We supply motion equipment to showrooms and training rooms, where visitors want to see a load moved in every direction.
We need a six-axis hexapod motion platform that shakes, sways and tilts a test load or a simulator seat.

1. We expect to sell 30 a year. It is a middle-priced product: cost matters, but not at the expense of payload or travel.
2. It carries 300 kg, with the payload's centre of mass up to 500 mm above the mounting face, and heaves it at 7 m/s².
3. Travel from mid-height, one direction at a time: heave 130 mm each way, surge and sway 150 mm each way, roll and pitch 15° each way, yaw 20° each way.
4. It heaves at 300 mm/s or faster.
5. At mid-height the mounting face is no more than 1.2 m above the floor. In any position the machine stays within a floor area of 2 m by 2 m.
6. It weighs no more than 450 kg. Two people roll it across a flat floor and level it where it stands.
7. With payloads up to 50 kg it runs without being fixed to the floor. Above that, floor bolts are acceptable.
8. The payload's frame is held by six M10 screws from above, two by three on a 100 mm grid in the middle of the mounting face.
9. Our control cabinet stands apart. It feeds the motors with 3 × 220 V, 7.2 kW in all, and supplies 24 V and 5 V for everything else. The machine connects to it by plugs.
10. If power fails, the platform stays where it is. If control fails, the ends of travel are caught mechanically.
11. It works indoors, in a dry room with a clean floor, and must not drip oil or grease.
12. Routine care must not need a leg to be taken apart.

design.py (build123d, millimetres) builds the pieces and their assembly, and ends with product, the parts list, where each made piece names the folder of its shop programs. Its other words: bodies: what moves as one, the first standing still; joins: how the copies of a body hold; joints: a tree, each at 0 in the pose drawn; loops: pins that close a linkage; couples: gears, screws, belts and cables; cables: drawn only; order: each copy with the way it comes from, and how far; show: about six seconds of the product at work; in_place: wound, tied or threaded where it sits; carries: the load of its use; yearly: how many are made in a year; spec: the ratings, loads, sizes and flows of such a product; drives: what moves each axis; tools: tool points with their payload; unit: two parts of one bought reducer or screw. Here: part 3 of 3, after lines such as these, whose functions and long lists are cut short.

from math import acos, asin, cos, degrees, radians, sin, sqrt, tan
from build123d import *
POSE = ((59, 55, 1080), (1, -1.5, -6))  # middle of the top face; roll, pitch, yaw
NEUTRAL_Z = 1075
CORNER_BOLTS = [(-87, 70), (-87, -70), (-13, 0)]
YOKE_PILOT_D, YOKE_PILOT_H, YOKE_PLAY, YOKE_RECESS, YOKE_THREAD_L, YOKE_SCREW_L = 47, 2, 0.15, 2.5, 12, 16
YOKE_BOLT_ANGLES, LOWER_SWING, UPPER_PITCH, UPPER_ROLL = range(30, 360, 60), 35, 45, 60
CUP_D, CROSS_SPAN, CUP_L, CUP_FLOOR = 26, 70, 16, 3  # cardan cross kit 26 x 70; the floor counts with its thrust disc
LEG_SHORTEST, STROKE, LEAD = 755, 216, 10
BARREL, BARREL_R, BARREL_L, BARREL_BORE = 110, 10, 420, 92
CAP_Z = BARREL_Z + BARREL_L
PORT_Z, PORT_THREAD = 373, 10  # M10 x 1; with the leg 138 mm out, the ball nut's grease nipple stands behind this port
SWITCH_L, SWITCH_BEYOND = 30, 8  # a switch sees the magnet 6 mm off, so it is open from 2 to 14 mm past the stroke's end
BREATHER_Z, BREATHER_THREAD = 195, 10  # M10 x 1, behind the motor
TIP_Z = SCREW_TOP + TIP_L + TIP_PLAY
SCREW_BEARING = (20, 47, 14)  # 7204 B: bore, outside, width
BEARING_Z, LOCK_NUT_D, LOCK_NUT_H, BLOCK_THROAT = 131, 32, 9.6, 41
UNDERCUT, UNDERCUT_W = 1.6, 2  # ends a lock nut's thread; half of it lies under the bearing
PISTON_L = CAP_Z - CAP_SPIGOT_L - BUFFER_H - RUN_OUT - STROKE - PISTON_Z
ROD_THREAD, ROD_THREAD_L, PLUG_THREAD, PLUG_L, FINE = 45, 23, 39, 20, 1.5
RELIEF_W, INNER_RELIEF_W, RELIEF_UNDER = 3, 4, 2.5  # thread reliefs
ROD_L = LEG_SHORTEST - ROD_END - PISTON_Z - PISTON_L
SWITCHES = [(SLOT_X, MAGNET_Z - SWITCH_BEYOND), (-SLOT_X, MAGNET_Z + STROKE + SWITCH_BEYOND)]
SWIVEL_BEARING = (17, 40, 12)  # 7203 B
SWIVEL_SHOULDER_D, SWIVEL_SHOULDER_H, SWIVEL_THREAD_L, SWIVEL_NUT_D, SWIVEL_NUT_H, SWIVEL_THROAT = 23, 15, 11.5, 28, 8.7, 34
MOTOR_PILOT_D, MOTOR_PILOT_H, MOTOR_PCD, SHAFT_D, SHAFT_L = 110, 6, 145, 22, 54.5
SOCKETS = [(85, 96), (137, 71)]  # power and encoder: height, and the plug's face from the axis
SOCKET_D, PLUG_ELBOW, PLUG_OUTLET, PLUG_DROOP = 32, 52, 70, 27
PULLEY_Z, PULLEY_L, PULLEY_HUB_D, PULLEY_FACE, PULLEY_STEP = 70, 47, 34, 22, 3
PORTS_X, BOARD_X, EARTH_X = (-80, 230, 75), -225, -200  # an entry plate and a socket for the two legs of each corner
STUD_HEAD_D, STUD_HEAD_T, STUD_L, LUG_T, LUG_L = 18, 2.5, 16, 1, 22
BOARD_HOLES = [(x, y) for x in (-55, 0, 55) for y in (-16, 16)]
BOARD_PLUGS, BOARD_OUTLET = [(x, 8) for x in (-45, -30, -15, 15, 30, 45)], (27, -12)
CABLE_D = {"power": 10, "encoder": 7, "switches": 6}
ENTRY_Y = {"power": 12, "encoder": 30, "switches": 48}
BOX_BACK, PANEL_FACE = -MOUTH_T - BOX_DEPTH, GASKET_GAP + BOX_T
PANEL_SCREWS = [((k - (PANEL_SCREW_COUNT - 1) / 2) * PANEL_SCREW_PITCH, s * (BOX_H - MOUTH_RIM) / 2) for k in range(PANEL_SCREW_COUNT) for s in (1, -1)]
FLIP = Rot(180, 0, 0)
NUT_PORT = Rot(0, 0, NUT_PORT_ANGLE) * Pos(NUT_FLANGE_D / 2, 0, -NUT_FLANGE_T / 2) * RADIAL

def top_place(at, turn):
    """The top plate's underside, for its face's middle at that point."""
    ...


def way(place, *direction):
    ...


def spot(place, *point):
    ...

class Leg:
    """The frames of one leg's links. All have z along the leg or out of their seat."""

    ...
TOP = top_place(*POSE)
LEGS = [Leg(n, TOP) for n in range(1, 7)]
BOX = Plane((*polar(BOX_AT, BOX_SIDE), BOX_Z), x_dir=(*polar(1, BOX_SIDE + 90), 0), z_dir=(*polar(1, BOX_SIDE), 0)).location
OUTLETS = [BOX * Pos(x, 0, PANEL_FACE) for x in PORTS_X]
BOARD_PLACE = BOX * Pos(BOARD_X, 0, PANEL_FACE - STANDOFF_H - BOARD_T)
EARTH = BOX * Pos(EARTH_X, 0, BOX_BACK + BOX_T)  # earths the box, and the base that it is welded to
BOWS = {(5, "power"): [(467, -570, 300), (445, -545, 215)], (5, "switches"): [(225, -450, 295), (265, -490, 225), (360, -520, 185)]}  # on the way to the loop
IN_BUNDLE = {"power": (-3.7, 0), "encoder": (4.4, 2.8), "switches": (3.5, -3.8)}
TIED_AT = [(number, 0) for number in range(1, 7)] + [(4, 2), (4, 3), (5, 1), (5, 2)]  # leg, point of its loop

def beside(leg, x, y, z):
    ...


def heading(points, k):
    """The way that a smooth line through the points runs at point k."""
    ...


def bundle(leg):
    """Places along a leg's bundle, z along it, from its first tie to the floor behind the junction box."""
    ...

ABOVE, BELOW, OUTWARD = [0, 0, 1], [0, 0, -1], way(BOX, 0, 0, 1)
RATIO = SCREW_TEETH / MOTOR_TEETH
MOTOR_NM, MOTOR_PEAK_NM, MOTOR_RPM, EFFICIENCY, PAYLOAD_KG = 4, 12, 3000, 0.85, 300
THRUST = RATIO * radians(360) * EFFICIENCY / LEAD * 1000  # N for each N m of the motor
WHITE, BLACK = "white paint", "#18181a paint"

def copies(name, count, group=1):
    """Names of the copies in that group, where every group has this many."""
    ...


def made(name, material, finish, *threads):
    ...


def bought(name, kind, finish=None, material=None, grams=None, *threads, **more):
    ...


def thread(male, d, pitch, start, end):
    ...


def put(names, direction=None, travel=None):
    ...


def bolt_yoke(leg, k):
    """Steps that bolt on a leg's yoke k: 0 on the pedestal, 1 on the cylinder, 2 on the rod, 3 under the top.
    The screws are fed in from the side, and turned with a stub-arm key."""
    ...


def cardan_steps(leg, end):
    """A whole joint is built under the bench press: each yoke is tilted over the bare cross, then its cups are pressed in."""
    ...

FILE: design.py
def leg_steps(leg):
    """The O-rings are stretched over their spigots ("opened"), and the endless belt is slipped over its pulleys ("wound")"""
    n, up, down, out = leg.number, leg.axis, -leg.axis, way(leg.cylinder, 1, 0, 0)
    one, two = lambda name: f"{name}-{n}", lambda name, k: copies(name, 2, n)[k]
    ends = [[put(name, direction, 60) for name in pair] for direction, *pair in zip((down, down, up), copies("End washer", 3, n), copies("End screw", 3, n))]
    bearing = lambda name, k: put([two(name + " inner", k), two(name + " outer", k)], up, 70)
    return [
        cardan_steps(leg, 0), cardan_steps(leg, 1),
        {"group": f"block {n}", "steps": [put(one("Bearing block")), bearing("Screw bearing", 0), bearing("Screw bearing", 1), put(one("Screw collar"), up, 40), put(one("Bearing retainer"), up, 40),
                                          put(one("Lip seal"), up, 30), put(copies("Retainer screw", 4, n), up, 40), put(two("Buffer", 0), up, 20), {"put": [two("O-ring", 0)], "in_place": "opened"}]},
        {"group": f"cap {n}", "steps": [put(one("Front cap")), put(one("Rod bush"), down, 50), put(one("Wiper"), up, 20), {"put": [two("O-ring", 1)], "in_place": "opened"}]},
        {"group": f"pulley {n}", "steps": [put(one("Motor pulley")), put(two("Pulley flange", 0), down, 10), put(two("Pulley flange", 1), up, 30)]},
        {"group": f"motor {n}", "steps": [put([one("Motor"), one("Motor rotor")]), put(one("Motor key"), out, 70), put(one("Motor plate"), down, 70), put(copies("Motor screw", 4, n), up, 180),
                                          put(copies("Jack screw", 2, n), -out, 30), put(f"@pulley {n}", down, 60), *ends[1]]},
        {"group": f"leg {n}", "steps": [
            put([one("Ball screw"), one("Ball nut")]), put(one("Piston"), up, 400), put(copies("Nut screw", 6, n), down, 40), put(one("Grease nipple"), way(leg.cylinder, 0, -1, 0), 30),
            put(f"@block {n}", down, 120), put(one("Screw lock nut"), down, 70), put(one("Pulley spacer"), down, 60), put(one("Screw key"), out, 60),
            put(one("Tip bush"), up, 30), *ends[2], put(one("Rod"), up, 300),
            {"put": [*copies("Guide band", 2, n), one("Magnet band")], "in_place": "wound"}, put(two("Guide key", 0), out, 30), put(two("Guide key", 1), -out, 30), put(one("Barrel"), up, 720),
            put([*copies("Limit switch", 2, n), one("Port plug")], way(leg.cylinder, 0, -1, 0), 20), put(one("Breather"), out, 20),
            *[put(piece, side, 20) for k, side in enumerate((out, -out)) for piece in (two("Guide gasket", k), two("Guide cover", k), copies("Guide cover screw", 4, n)[2 * k:2 * k + 2])],
            put(two("Buffer", 1), up, 300), put(f"@cap {n}", up, 300), put(copies("Cap screw", 4, n), up, 50),
            put(one("Belt housing"), down, 80), put(copies("Housing screw", 4, n), down, 140), put(one("Screw pulley"), down, 70), *ends[0],
            put(f"@motor {n}", up, 800), {"put": [one("Belt")], "in_place": "wound"}, put(copies("Tension screw", 4, n), down, 70),
            put(one("Belt cover"), down, 30), put(copies("Cover screw", 6, n) + copies("Blanking plug", 4, n), down, 40), put(f"@cardan {2 * n - 1}", down, 30), *bolt_yoke(leg, 1),
            put(one("Swivel pin"), up, 40), put(one("Rod flange"), up, 60), bearing("Swivel bearing", 0), bearing("Swivel bearing", 1), put(one("Swivel shim"), up, 30), put(one("Swivel lock nut"), up, 30),
            put(one("Swivel sleeve"), up, 30), put(one("Hub screw"), way(leg.swivel, 0, 1, 0), 20), put(f"@cardan {2 * n}", up, 30), *bolt_yoke(leg, 2)]},
    ]


def leg_bodies(leg):
    n = leg.number
    each = lambda *names: [copy for name, count in names for copy in copies(name, count, n)]
    yoke = lambda k: [f"Yoke-{4 * n - 3 + k}", *copies("Yoke screw", 6, 4 * n - 3 + k), *copies("Needle cup", 2, 4 * n - 3 + k), *copies("Circlip", 2, 4 * n - 3 + k)]
    end = lambda k: [copies("End washer", 3, n)[k], copies("End screw", 3, n)[k]]
    return yoke(3), {
        f"lower cross {n}": [f"Cross-{2 * n - 1}"],
        f"cylinder {n}": yoke(1) + each(
            ("Belt cover", 1), ("Cover screw", 6), ("Blanking plug", 4), ("Belt housing", 1), ("Housing screw", 4), ("Motor plate", 1), ("Tension screw", 4), ("Motor", 1), ("Motor screw", 4), ("Power plug", 1),
            ("Encoder plug", 1), ("Belt", 1), ("Bearing block", 1), ("Screw bearing outer", 2), ("Bearing retainer", 1), ("Retainer screw", 4), ("Lip seal", 1), ("Barrel", 1), ("O-ring", 2),
            ("Buffer", 2), ("Limit switch", 2), ("Switch plug", 1), ("Port plug", 1), ("Guide gasket", 2), ("Guide cover", 2), ("Guide cover screw", 4), ("Jack screw", 2), ("Breather", 1), ("Front cap", 1), ("Cap screw", 4), ("Rod bush", 1), ("Wiper", 1)),
        f"rod {n}": each(("Piston", 1), ("Ball nut", 1), ("Nut screw", 6), ("Guide band", 2), ("Magnet band", 1), ("Guide key", 2), ("Rod", 1), ("Swivel pin", 1),
                         ("Swivel bearing inner", 2), ("Swivel lock nut", 1), ("Grease nipple", 1)),
        f"screw {n}": end(0) + end(2) + each(("Ball screw", 1), ("Screw pulley", 1), ("Pulley spacer", 1), ("Screw key", 1), ("Screw bearing inner", 2), ("Screw collar", 1), ("Screw lock nut", 1), ("Tip bush", 1)),
        f"rotor {n}": end(1) + each(("Motor rotor", 1), ("Motor pulley", 1), ("Pulley flange", 2), ("Motor key", 1)),
        f"swivel {n}": yoke(2) + each(("Rod flange", 1), ("Hub screw", 1), ("Swivel bearing outer", 2), ("Swivel sleeve", 1), ("Swivel shim", 1)),
        f"upper cross {n}": [f"Cross-{2 * n}"],
    }


def leg_joints(leg):
    n = leg.number
    hinge = lambda name, on, moves, place, *axis: {"name": f"{name} {n}", "type": "hinge", "on": on, "moves": moves, "at": place.position, "axis": way(place, *axis)}

    def swing(most, parent, child, *axis):
        """A pivot's range, either way from where its two yokes stand in line."""
        a, b = way(parent, 0, 0, 1), way(child, 0, 0, 1)
        now = degrees(asin(a.cross(b).dot(way(child, *axis))))
        return {"range": [round(s * most - now, 1) for s in (-1, 1)]}

    return [
        hinge("lower roll", "base", f"lower cross {n}", leg.lower_cross, 1, 0, 0) | swing(LOWER_SWING, leg.lower_seat, leg.lower_cross, 1, 0, 0),
        hinge("lower pitch", f"lower cross {n}", f"cylinder {n}", leg.lower_cross, 0, 1, 0) | swing(LOWER_SWING, leg.lower_cross, leg.cylinder, 0, 1, 0),
        {"name": f"leg {n}", "type": "slide", "on": f"cylinder {n}", "moves": f"rod {n}", "at": spot(leg.cylinder, 0, 0, CAP_Z), "axis": leg.axis,
         "range": [round(LEG_SHORTEST - leg.length, 1), round(LEG_SHORTEST + STROKE - leg.length, 1)]},
        hinge("screw", f"cylinder {n}", f"screw {n}", leg.cylinder * Pos(0, 0, BEARING_Z + SCREW_BEARING[2]), 0, 0, 1),
        hinge("rotor", f"cylinder {n}", f"rotor {n}", leg.rotor, 0, 0, 1),
        hinge("swivel", f"rod {n}", f"swivel {n}", leg.rod_end * Pos(0, 0, SWIVEL_SHOULDER_H + SWIVEL_BEARING[2]), 0, 0, 1),
        hinge("upper pitch", f"swivel {n}", f"upper cross {n}", leg.upper_cross, 0, 1, 0) | swing(UPPER_PITCH, leg.swivel, leg.upper_cross, 0, 1, 0),
        *([hinge("upper roll", f"upper cross {n}", "top", leg.upper_cross, 1, 0, 0) | swing(UPPER_ROLL, leg.upper_cross, leg.upper_seat * FLIP, 1, 0, 0)] if n == 1 else []),
    ]

def leg_joins(leg):
    n = leg.number
    pressed = [(cup, yoke) for k, yoke in enumerate(copies("Yoke", 4, n)) for cup in copies("Needle cup", 2, 4 * n - 3 + k)]
    pressed += [(f"{a}-{n}", f"{b}-{n}") for a, b in (("Rod bush", "Front cap"), ("Wiper", "Front cap"), ("Lip seal", "Bearing retainer"))]
    pressed += [(flange, f"Motor pulley-{n}") for flange in copies("Pulley flange", 2, n)]
    snapped = [[plug, f"Belt cover-{n}", "snap"] for plug in copies("Blanking plug", 4, n)]
    return [[*pair, "press"] for pair in pressed] + snapped + [[switch, f"Barrel-{n}", "clamp"] for switch in copies("Limit switch", 2, n)]


def cable(d, finish, *points):
    """Points are (body, place) or (body, place, direction); without one the cable heads from the last point to the next."""
    places = [Vector(p[1]) for p in points]
    return {"d": d, "finish": finish, "through": [[p[0], places[k], (Vector(p[2]) if len(p) > 2 else heading(places, k)).normalized()] for k, p in enumerate(points)]}


def leg_cables(leg):
    n, body, plug = leg.number, f"cylinder {leg.number}", leg.switch_plug
    port, header = PORTS_X[(n - 1) // 2], BOARD_PLUGS[n - 1]
    way_in = lambda kind: port - leg.side * ENTRY_Y[kind]

    def to_box(kind):
        loop = [("base", spot(place, *IN_BUNDLE[kind]), way(place, 0, 0, 1)) for place in bundle(leg)]
        return [("base", beside(leg, *p)) for p in BOWS.get((n, kind), [])] + loop + [("base", spot(BOX, way_in(kind), 0, BOX_BACK + z), OUTWARD) for z in (-50, 0)]

    cables = [cable(CABLE_D[kind], "black rubber", (body, spot(place, PLUG_OUTLET, 0, PLUG_ELBOW), way(place, 1, 0, 0)), *to_box(kind),
                    ("base", spot(BOX, port - leg.side * x, 0, PANEL_FACE - 12), OUTWARD))
              for kind, place, x in zip(("power", "encoder"), leg.plugs, (10, 25))]
    lane = [("base", spot(BOX, x, 12 + 7 * ((n - 1) // 2), -46 - 4 * leg.side), way(BOX, -1, 0, 0)) for x in (way_in("switches") - 35, BOARD_X + header[0] + 35)]
    cables.append(cable(CABLE_D["switches"], "black rubber", (body, spot(plug, 0, 0, -20), BELOW), *to_box("switches"), *lane, ("base", spot(BOARD_PLACE, *header, -10), OUTWARD)))
    for x, z in SWITCHES:  # each lead's three cores (24 V, signal, 0 V) are drawn as one cable
        toward = 1 if z < PORT_Z else -1
        cables.append(cable(2.5, "#d8d8d0 plastic", (body, spot(leg.cylinder, x, 1 - BARREL / 2, z + toward * SWITCH_L / 2), way(leg.cylinder, 0, -0.3, toward)),
                            (body, spot(leg.cylinder, x - 15, -15 - BARREL / 2, z + toward * 55)), (body, spot(leg.cylinder, -BARREL / 2 - 10, -10 - BARREL / 2, PORT_Z - toward * 15)),
                            (body, spot(plug, toward * 2, 0, 20), BELOW)))
    return cables


def move_to(seconds, x=0, y=0, z=0, turn=(0, 0, 0)):
    top = top_place((x, y, NEUTRAL_Z + z), turn)
    return {"move": {f"leg {leg.number}": round(Leg(leg.number, top).length - leg.length, 1) for leg in LEGS}, "seconds": seconds}


BODIES = [leg_bodies(leg) for leg in LEGS]
FRAME_PIECES = copies("Long rail", 3) + copies("Short rail", 3) + copies("Rib", 3)

product = {
    "name": "Six-axis hexapod motion platform",
    "yearly": 30,
    "pieces": {
        **made("Deck", "mild steel S235", WHITE), **made("Long rail", "mild steel S235", WHITE), **made("Short rail", "mild steel S235", WHITE),
        **made("Rib", "mild steel S235", WHITE), **made("Foot arm", "mild steel S235", WHITE), **made("Anchor pad", "mild steel S235", WHITE), **made("Pedestal", "cast iron", WHITE),
        **made("Junction box", "steel DC01", WHITE), **made("Box end", "mild steel S235", WHITE), **made("Box frame", "mild steel S235", WHITE), **made("Box panel", "steel DC01", WHITE),
        **made("Box gasket", "foam", "black rubber"), **made("Lamp pane", "PC V0", "clear"), **made("Switch board", "FR4", "green plastic"),
        **made("Top plate", "aluminium 6061-T6", WHITE), **made("Corner block", "aluminium 6061-T6", WHITE),
        **made("Yoke", "alloy steel 42CrMo4", WHITE),
        **made("Belt cover", "aluminium 6061-T6", BLACK), **made("Belt housing", "aluminium 6061-T6", BLACK), **made("Motor plate", "aluminium 6061-T6", BLACK),
        **made("Bearing block", "aluminium 6061-T6", BLACK), **made("Front cap", "aluminium 6061-T6", BLACK), **made("Barrel", "aluminium 6063-T6", "aluminium"),
        **made("Motor pulley", "aluminium 6061-T6", "aluminium"), **made("Screw pulley", "aluminium 6061-T6", "aluminium"), **made("Pulley flange", "aluminium 6061-T6", "aluminium"),
        **made("End washer", "steel C45", "blackened steel"), **made("Bearing retainer", "steel C45", "blackened steel"), **made("Screw collar", "steel C45", "steel"),
        **made("Pulley spacer", "steel C45", "blackened steel"),
        **made("Tip bush", "acetal (POM)", "white plastic"), **made("Buffer", "TPU", "#c8902c plastic"), **made("Guide key", "acetal (POM)", "white plastic"),
        **made("Guide cover", "aluminium 6061-T6", "aluminium"), **made("Guide gasket", "rubber NBR", "black rubber"),
        **made("Piston", "aluminium 6061-T6", "aluminium", thread(False, ROD_THREAD, FINE, PISTON_L, PISTON_L - ROD_THREAD_L)),
        **made("Rod", "steel C45", "chrome", thread(True, ROD_THREAD, FINE, -RELIEF_W, -ROD_THREAD_L), thread(False, PLUG_THREAD, FINE, ROD_L, ROD_L - PLUG_L - 2)),
        **made("Swivel pin", "steel C45", "steel", thread(True, PLUG_THREAD, FINE, -RELIEF_W, -PLUG_L)),
        **made("Rod flange", "steel C45", "steel"), **made("Swivel sleeve", "steel C45", "blackened steel"),
        **bought("Motor", "AC servo motor 130 flange, 220 V 1.2 kW, 4 N m, 3000 rpm, with 24 V brake and 17-bit absolute encoder", "#232326 paint", "aluminium", 5100,
                 *[thread(True, SOCKET_D, 1.41, (0, face + 10, z), (0, face, z)) for z, face in SOCKETS]),
        **bought("Motor rotor", "AC servo motor 130 flange, 220 V 1.2 kW, 4 N m, 3000 rpm, with 24 V brake and 17-bit absolute encoder", "steel", "steel", 1900, thread(False, 6, 1, -SHAFT_L, 14 - SHAFT_L)),
        **bought("Power plug", "MS3108 20-18 keyed elbow plug, 9 poles, 23 A", "#4c4e32 paint", "aluminium", 110, thread(False, SOCKET_D, 1.41, 0, 10)),
        **bought("Encoder plug", "MS3108 20-29 keyed elbow plug, 17 poles", "#4c4e32 paint", "aluminium", 110, thread(False, SOCKET_D, 1.41, 0, 10)),
        **bought("Belt", "toothed belt HTD 485-5M-20", "black rubber", "rubber CR", 40),
        **bought("Ball screw", "ball screw 25 x 10, C7, static rating 20 kN or more, with flanged nut and machined ends", "steel", "steel", 1550, thread(True, SCREW_BEARING[0], 1, PULLEY_Z + PULLEY_L, BEARING_Z - UNDERCUT_W / 2),
                 thread(False, 6, 1, PULLEY_Z + 0.5, PULLEY_Z + 14.5), thread(False, 6, 1, TIP_Z, TIP_Z - 14)),
        **bought("Ball nut", "ball screw 25 x 10, C7, static rating 20 kN or more, with flanged nut and machined ends", "steel", "steel", 470, thread(False, 6, 1, NUT_PORT.position, spot(NUT_PORT, 0, 0, -7))),
        **bought("Screw bearing inner", "sealed angular-contact ball bearing 7204 B 2RS, 20 x 47 x 14, greased for life, matched back to back with light preload", "steel", "steel", 32),
        **bought("Screw bearing outer", "sealed angular-contact ball bearing 7204 B 2RS, 20 x 47 x 14, greased for life, matched back to back with light preload", "steel", "steel", 78),
        **bought("Swivel bearing inner", "sealed angular-contact ball bearing 7203 B 2RS, 17 x 40 x 12, greased for life, matched back to back with light preload", "steel", "steel", 20),
        **bought("Swivel bearing outer", "sealed angular-contact ball bearing 7203 B 2RS, 17 x 40 x 12, greased for life, matched back to back with light preload", "steel", "steel", 45),
        **bought("Screw lock nut", "self-locking slotted nut GUK M20 x 1, with nylon insert", "steel", "steel", 26, thread(False, SCREW_BEARING[0], 1, 0, LOCK_NUT_H)),
        **bought("Swivel lock nut", "self-locking slotted nut GUK M17 x 1, with nylon insert", "steel", "steel", 19, thread(False, SWIVEL_BEARING[0], 1, 0, SWIVEL_NUT_H)),
        **bought("Cross", "forged, case-hardened and ground spider of a cardan cross kit 26 x 70, with grease nipple", WHITE, "steel", 185),
        **bought("Needle cup", "sealed needle cup of a cardan cross kit 26 x 70, with ground floor and thrust disc", WHITE, "steel", 45),
        **bought("Rod bush", "wrapped dry bush ISO 3547 50 x 55 x 25, steel-backed, PTFE-lined", "steel", "steel", 75),
        **bought("Circlip", "circlip DIN 472 26 x 1.2", WHITE, "spring steel", 1.6, flexible=True),
        **bought("Motor key", "parallel key DIN 6885 A 8 x 7 x 32", "steel", "steel", 13), **bought("Screw key", "parallel key DIN 6885 A 5 x 5 x 32", "steel", "steel", 6),
        **bought("Lip seal", "shaft seal 28 x 40 x 7, NBR", "black rubber", "rubber NBR", 7), **bought("Wiper", "cased rod wiper 50 x 60 x 5/7, polyurethane", "black rubber", "TPU", 12),
        **bought("O-ring", "ORING 99x2", material="rubber NBR"), **bought("Guide band", "guide tape 9.7 x 2.5, bronze-filled PTFE", "brown plastic", "PTFE", 20),
        **bought("Magnet band", "flexible magnet band 8 x 3.5", "black rubber", "rubber", 28),
        **bought("Limit switch", "magnetic cylinder switch, drop-in for T-slot, with clamp screw, 24 V PNP 100 mA, normally closed", "black plastic", "PA6", 1),
        **bought("Switch plug", "keyed inline plug pair, 4 poles, 3 A", "white plastic", "PA6", 8),
        **bought("Grease nipple", "grease nipple DIN 3405 M6", "steel", "steel", 2, thread(True, 6, 1, 0, -6)),
        **bought("Port plug", "hexagon screw plug DIN 910 M10 x 1", "steel", "steel", 12, thread(True, PORT_THREAD, 1, 0, -8)),
        **bought("Jack screw", "ISO4017 M5x20"), **bought("Hub screw", "ISO4026 M4x4", "steel"), **bought("Cable tie", "cable tie 4.8 x 100", "white plastic", "PA6", 0.6),
        **bought("Breather", "sintered bronze breather M10 x 1", "brass", "brass", 7, thread(True, BREATHER_THREAD, 1, 0, -4)),
        **bought("Yoke screw", "low-head socket screw DIN 7984 M6 x 16, class 010.9", WHITE, "steel", 5, thread(True, 6, 1, 0, -YOKE_SCREW_L)),
        **bought("Tension screw", "socket screw M6 x 20 with ribbed flange", "steel", "steel", 7, thread(True, 6, 1, 0, -20)),
        **bought("Blanking plug", "snap-in blanking plug for a 12 mm hole", "black plastic", "PA6", 0.7), **bought("Swivel shim", "shim ring DIN 988 28 x 40 x 0.5", "steel", "steel", 2.5),
        **bought("Caster", "levelling caster size 80F, 500 kg", "#ece6d8 paint", "aluminium", 800), **bought("Caster wheel", "levelling caster size 80F, 500 kg", "black plastic", "PA6", 80),
        **bought("Caster foot", "levelling caster size 80F, 500 kg", "black plastic", "steel", 140), **bought("Caster thumbwheel", "levelling caster size 80F, 500 kg", "#d8281c plastic", "PA6", 40),
        **bought("Entry plate", "split cable entry plate IP54 with gasket and strain relief, 6 ways", "grey plastic", "PA6", 60),
        **bought("Cabinet socket", "keyed heavy-duty socket size 10B, IP65 with gasket, modules for 2 motors (400 V 40 A), 2 brakes, 2 encoders and the switches", "grey paint", "aluminium", 190),
        **bought("Box stud", "weld screw DIN 34817 M8 x 16", "steel", "steel", 11, thread(True, 8, 1.25, STUD_HEAD_T, STUD_HEAD_T + STUD_L)),
        **bought("Box nut", "flange nut with nylon insert DIN 6926 M8", "steel", "steel", 7, thread(False, 8, 1.25, 0, 6.8)), **bought("Port nut", "ISO10511 M4"),
        **bought("Earth lug", "crimp ring terminal M8 for 2.5 mm2", "steel", "copper", 2), **bought("Standoff", "STANDOFF M3x10"),
        **bought("Pedestal dowel", "ISO2338 8x20"), **bought("Corner dowel", "ISO2338 8x20"), **bought("End screw", "ISO10642 M6x16"),
        **{name + " screw": {"bought": "ISO4762 " + size, "finish": WHITE if name in ("Ridge", "Toe", "Pedestal", "Corner") else "steel"} for name, size in (
            ("Caster", "M8x16"), ("Ridge", "M10x80"), ("Pedestal", "M10x25"), ("Entry", "M4x16"), ("Socket", "M4x12"), ("Board", "M3x6"), ("Corner", "M10x25"), ("Cover", "M6x25"),
            ("Housing", "M10x80"), ("Motor", "M8x25"), ("Retainer", "M5x20"), ("Cap", "M10x30"), ("Nut", "M6x25"), ("Toe", "M10x50"), ("Panel", "M4x12"), ("Guide cover", "M4x10"))},
    },
    "bodies": {
        "base": ["Deck-1"],  # it stands on the casters' feet; their swivels, wheels and thumbwheels are drawn fixed
        "top": ["Top plate-1", *copies("Corner block", 3), *copies("Corner dowel", 6), *copies("Corner screw", 3 * len(CORNER_BOLTS)), *[copy for on_top, _ in BODIES for copy in on_top]],
        **{name: members for _, bodies in BODIES for name, members in bodies.items()},
    },
    # Every screw without a nut, and both threads of the rod, go in with medium threadlocker
    "joins": [
        *[[piece, "Deck-1", "weld"] for piece in FRAME_PIECES + copies("Box end", 2)],  # stitch welds inside the frame
        *[[end, piece, "weld"] for end in copies("Box end", 2) for piece in ("Junction box-1", "Box frame-1")],  # the box is welded tight all round
        ["Box frame-1", "Junction box-1", "weld"], ["Box stud-1", "Junction box-1", "weld"], ["Lamp pane-1", "Box panel-1", "glue"],
        *[[f"{across}-{k + 1}", f"Long rail-{(k + step) % 3 + 1}", "weld"] for k in range(3) for step in (0, -1) for across in ("Short rail", "Rib", "Anchor pad")],
        *[[f"{piece}-{k}", f"Short rail-{k}", "weld"] for k in (1, 2, 3) for piece in ("Anchor pad", "Foot arm")],
        *[[dowel, "Deck-1", "press"] for dowel in copies("Pedestal dowel", 6)], *[[dowel, "Top plate-1", "press"] for dowel in copies("Corner dowel", 6)],
        *[[standoff, "Box panel-1", "press"] for standoff in copies("Standoff", len(BOARD_HOLES))],
        *[join for leg in LEGS for join in leg_joins(leg)],
    ],
    # The worst mixes of legs 740 and 990 long, which only pressed buffers allow, ask 25 degrees of a lower pivot, 42 of an upper pitch and 58 of an upper roll; the yokes clear them all
    "joints": [joint for leg in LEGS for joint in leg_joints(leg)],
    "loops": [{"between": [f"upper cross {leg.number}", "top"], "at": spot(ear, 0, 0, (CROSS_SPAN - CUP_L) / 2), "axis": way(ear, 0, 0, 1)}
              for leg in LEGS[1:] for ear in leg.ears[6:]],  # one for each of the two pins that run in the top's yoke
    "couples": [couple for n in range(1, 7) for couple in (
        {"follows": f"screw {n}", "drive": f"leg {n}", "ratio": -360 / LEAD, "between": [f"Ball screw-{n}", f"Ball nut-{n}"], "unit": True},
        {"follows": f"rotor {n}", "drive": f"screw {n}", "between": [f"Motor pulley-{n}", f"Screw pulley-{n}"], "belt": f"Belt-{n}"})],
    "drives": [{"joint": f"leg {n}", "by": [f"Motor-{n}", f"Motor rotor-{n}"], "rated": round(MOTOR_NM * THRUST, -2), "peak": round(MOTOR_PEAK_NM * THRUST, -2),
                "speed": round(MOTOR_RPM / 60 / RATIO * LEAD), "brake": True} for n in range(1, 7)],
    # Loose on its casters' feet, in the worst pose and with the payload's centre 500 mm up, it tips at 2.4 m/s2 sideways with 300 kg, and at 8.5 with 50 kg; the controller allows two thirds of that.
    # A stop on the brakes alone gives about 6, so above 50 kg it is bolted down: six M16 x 130 slide into the anchor pads' slots and screw 18 mm into sleeves bonded flush in the floor.
    # On each, one nut locks against the floor and one clamps the pad under the head, so the bolts take pull and push, and the casters only their standing load.
    # 7 m/s2 with 300 kg pulls the worst bolt with 1.6 kN, pushes it with 3.9 kN and bends it with 70 MPa. Bolts and sleeves belong to the foundation
    "tools": [{"on": "Top plate-1", "at": POSE[0], "payload_kg": PAYLOAD_KG}],
    "carries": [{"on": ["Top plate-1"], "newtons": round(PAYLOAD_KG * 9.81)}],
    # Supply, all from the control cabinet, which stands by itself and plugs into the three cabinet sockets (two legs each):
    #   motor rail   3 x 220 V from one servo drive a leg, 6 A rated, 18 A peak for 3 s, with I2t trip and a 16 A breaker -> socket (40 A) -> power cable (4 x 1.5 mm2 with earth, screened, 18 A) -> power plug (23 A)
    #   brake rail   24 V, 0.8 A a brake, from each drive's brake relay -> pair of 0.5 mm2 in the same power cable
    #   encoder rail 5 V, 0.2 A, and RS-485, from each drive -> encoder cable (3 screened pairs) -> encoder plug
    #   switch rail  24 V, 0.3 A, by a self-resetting fuse on the switch board -> switch cable -> inline plug -> both limit switches of a leg;
    #                their twelve signals light a lamp each behind the panel's window, and go by the board's cable and socket 1 to the drives' limit inputs
    #   earth        each motor by its power cable; the panel by the sockets' housings; box and base by a wire from socket 1 to their own stud
    #   The cabinet's two-channel stop button opens the safety relay: the drives ramp down together (stop category 1), and after 0.5 s
    #   all six lose torque and all six brakes fall. There is no fan on the machine.
    "cables": [c for leg in LEGS for c in leg_cables(leg)] + [
        cable(6, "grey plastic", ("base", spot(BOARD_PLACE, *BOARD_OUTLET, -10), way(BOX, 0, 0, -1)), ("base", spot(OUTLETS[0], -60, -14, -48), way(BOX, 1, 0, 0)),
              ("base", spot(OUTLETS[0], 0, -12, -12), way(BOX, 0, 0, 1))),
        cable(3.6, "#9ab820 plastic", ("base", spot(EARTH, LUG_L, 0, STUD_HEAD_T + 2.5), way(BOX, 1, 0, 0)), ("base", spot(OUTLETS[0], -70, -22, -55), way(BOX, 1, 0, 1)),
              ("base", spot(OUTLETS[0], -26, -12, -12), way(BOX, 0, 0, 1)))],
    "order": [
        *[step for leg in LEGS for step in leg_steps(leg)],
        {"group": "box", "steps": [put("Junction box-1"), put("Box stud-1", OUTWARD, 100), put("Box end-1", way(BOX, 1, 0, 0), 20), put("Box end-2", way(BOX, -1, 0, 0), 20), put("Box frame-1", OUTWARD, 20)]},
        {"group": "panel", "steps": [
            put("Box panel-1"), put(copies("Standoff", len(BOARD_HOLES)), OUTWARD, 20), put("Lamp pane-1", -OUTWARD, 20), put("Switch board-1", -OUTWARD, 20), put(copies("Board screw", len(BOARD_HOLES)), -OUTWARD, 20),
            put(copies("Cabinet socket", 3), OUTWARD, 30), put(copies("Socket screw", 12), OUTWARD, 40), put(copies("Port nut", 12, 2), -OUTWARD, 20)]},
        {"group": "top", "steps": [put("Top plate-1"), *[put(copies(name, count), way(TOP, 0, 0, -1), 90) for name, count in (("Corner dowel", 6), ("Corner block", 3), ("Corner screw", 3 * len(CORNER_BOLTS)))]]},
        put("Deck-1"), *[put(copies(name, count), BELOW, 60) for name, count in (("Long rail", 3), ("Short rail", 3), ("Rib", 3), ("Anchor pad", 3), ("Foot arm", 3))], put("@box", BELOW, 60),
        *[put([f"{name}-{k}" for name in ("Caster", "Caster wheel", "Caster foot", "Caster thumbwheel")], BELOW, 40) for k in (1, 2, 3)], put(copies("Caster screw", 12), BELOW, 110),
        put(copies("Pedestal dowel", 6), ABOVE, 30), put(copies("Pedestal", 3), ABOVE, 40), put(copies("Ridge screw", 3) + copies("Toe screw", 3) + copies("Pedestal screw", 6), ABOVE, 140),
        *[step for leg in LEGS for step in (put(f"@leg {leg.number}", way(leg.lower_seat, 0, 0, 1), 30), *bolt_yoke(leg, 0))],
        put("@top", way(TOP, 0, 0, 1), 120),  # it hangs on a hoist, and each leg is run out until its pilot enters its seat
        *[step for leg in LEGS for step in bolt_yoke(leg, 3)],
        *[put([f"Power plug-{leg.number}", f"Encoder plug-{leg.number}", f"Switch plug-{leg.number}"], way(leg.cylinder, 0, leg.side, 0), 30) for leg in LEGS],
        {"put": copies("Cable tie", len(TIED_AT)), "in_place": "tied"},
        put(copies("Entry plate", 3), -OUTWARD, 30), put(copies("Entry screw", 12), -OUTWARD, 30), put(copies("Port nut", 12), OUTWARD, 130), put("Earth lug-1", OUTWARD, 130), put("Box nut-1", OUTWARD, 130),
        put("Box gasket-1", OUTWARD, 40), put("@panel", OUTWARD, 60), put(copies("Panel screw", len(PANEL_SCREWS)), OUTWARD, 50),
    ],
    "show": [move_to(1, z=-130), move_to(1.4, z=130), move_to(1, turn=(15, 0, 0)), move_to(1, turn=(0, 15, 0)), move_to(1, turn=(0, 0, 20)),
             move_to(1, x=-120), move_to(1, y=-120), {"move": {f"leg {n}": 0 for n in range(1, 7)}, "seconds": 1}],
    "spec": {"grams": 385000, "volts": 220, "watts": 7200,
             "loads": [{"on": "Top plate-1", "newtons": round(PAYLOAD_KG * (9.81 + 7)), "way": BELOW, "at": POSE[0]}]},  # the payload, heaved at 7 m/s2
}
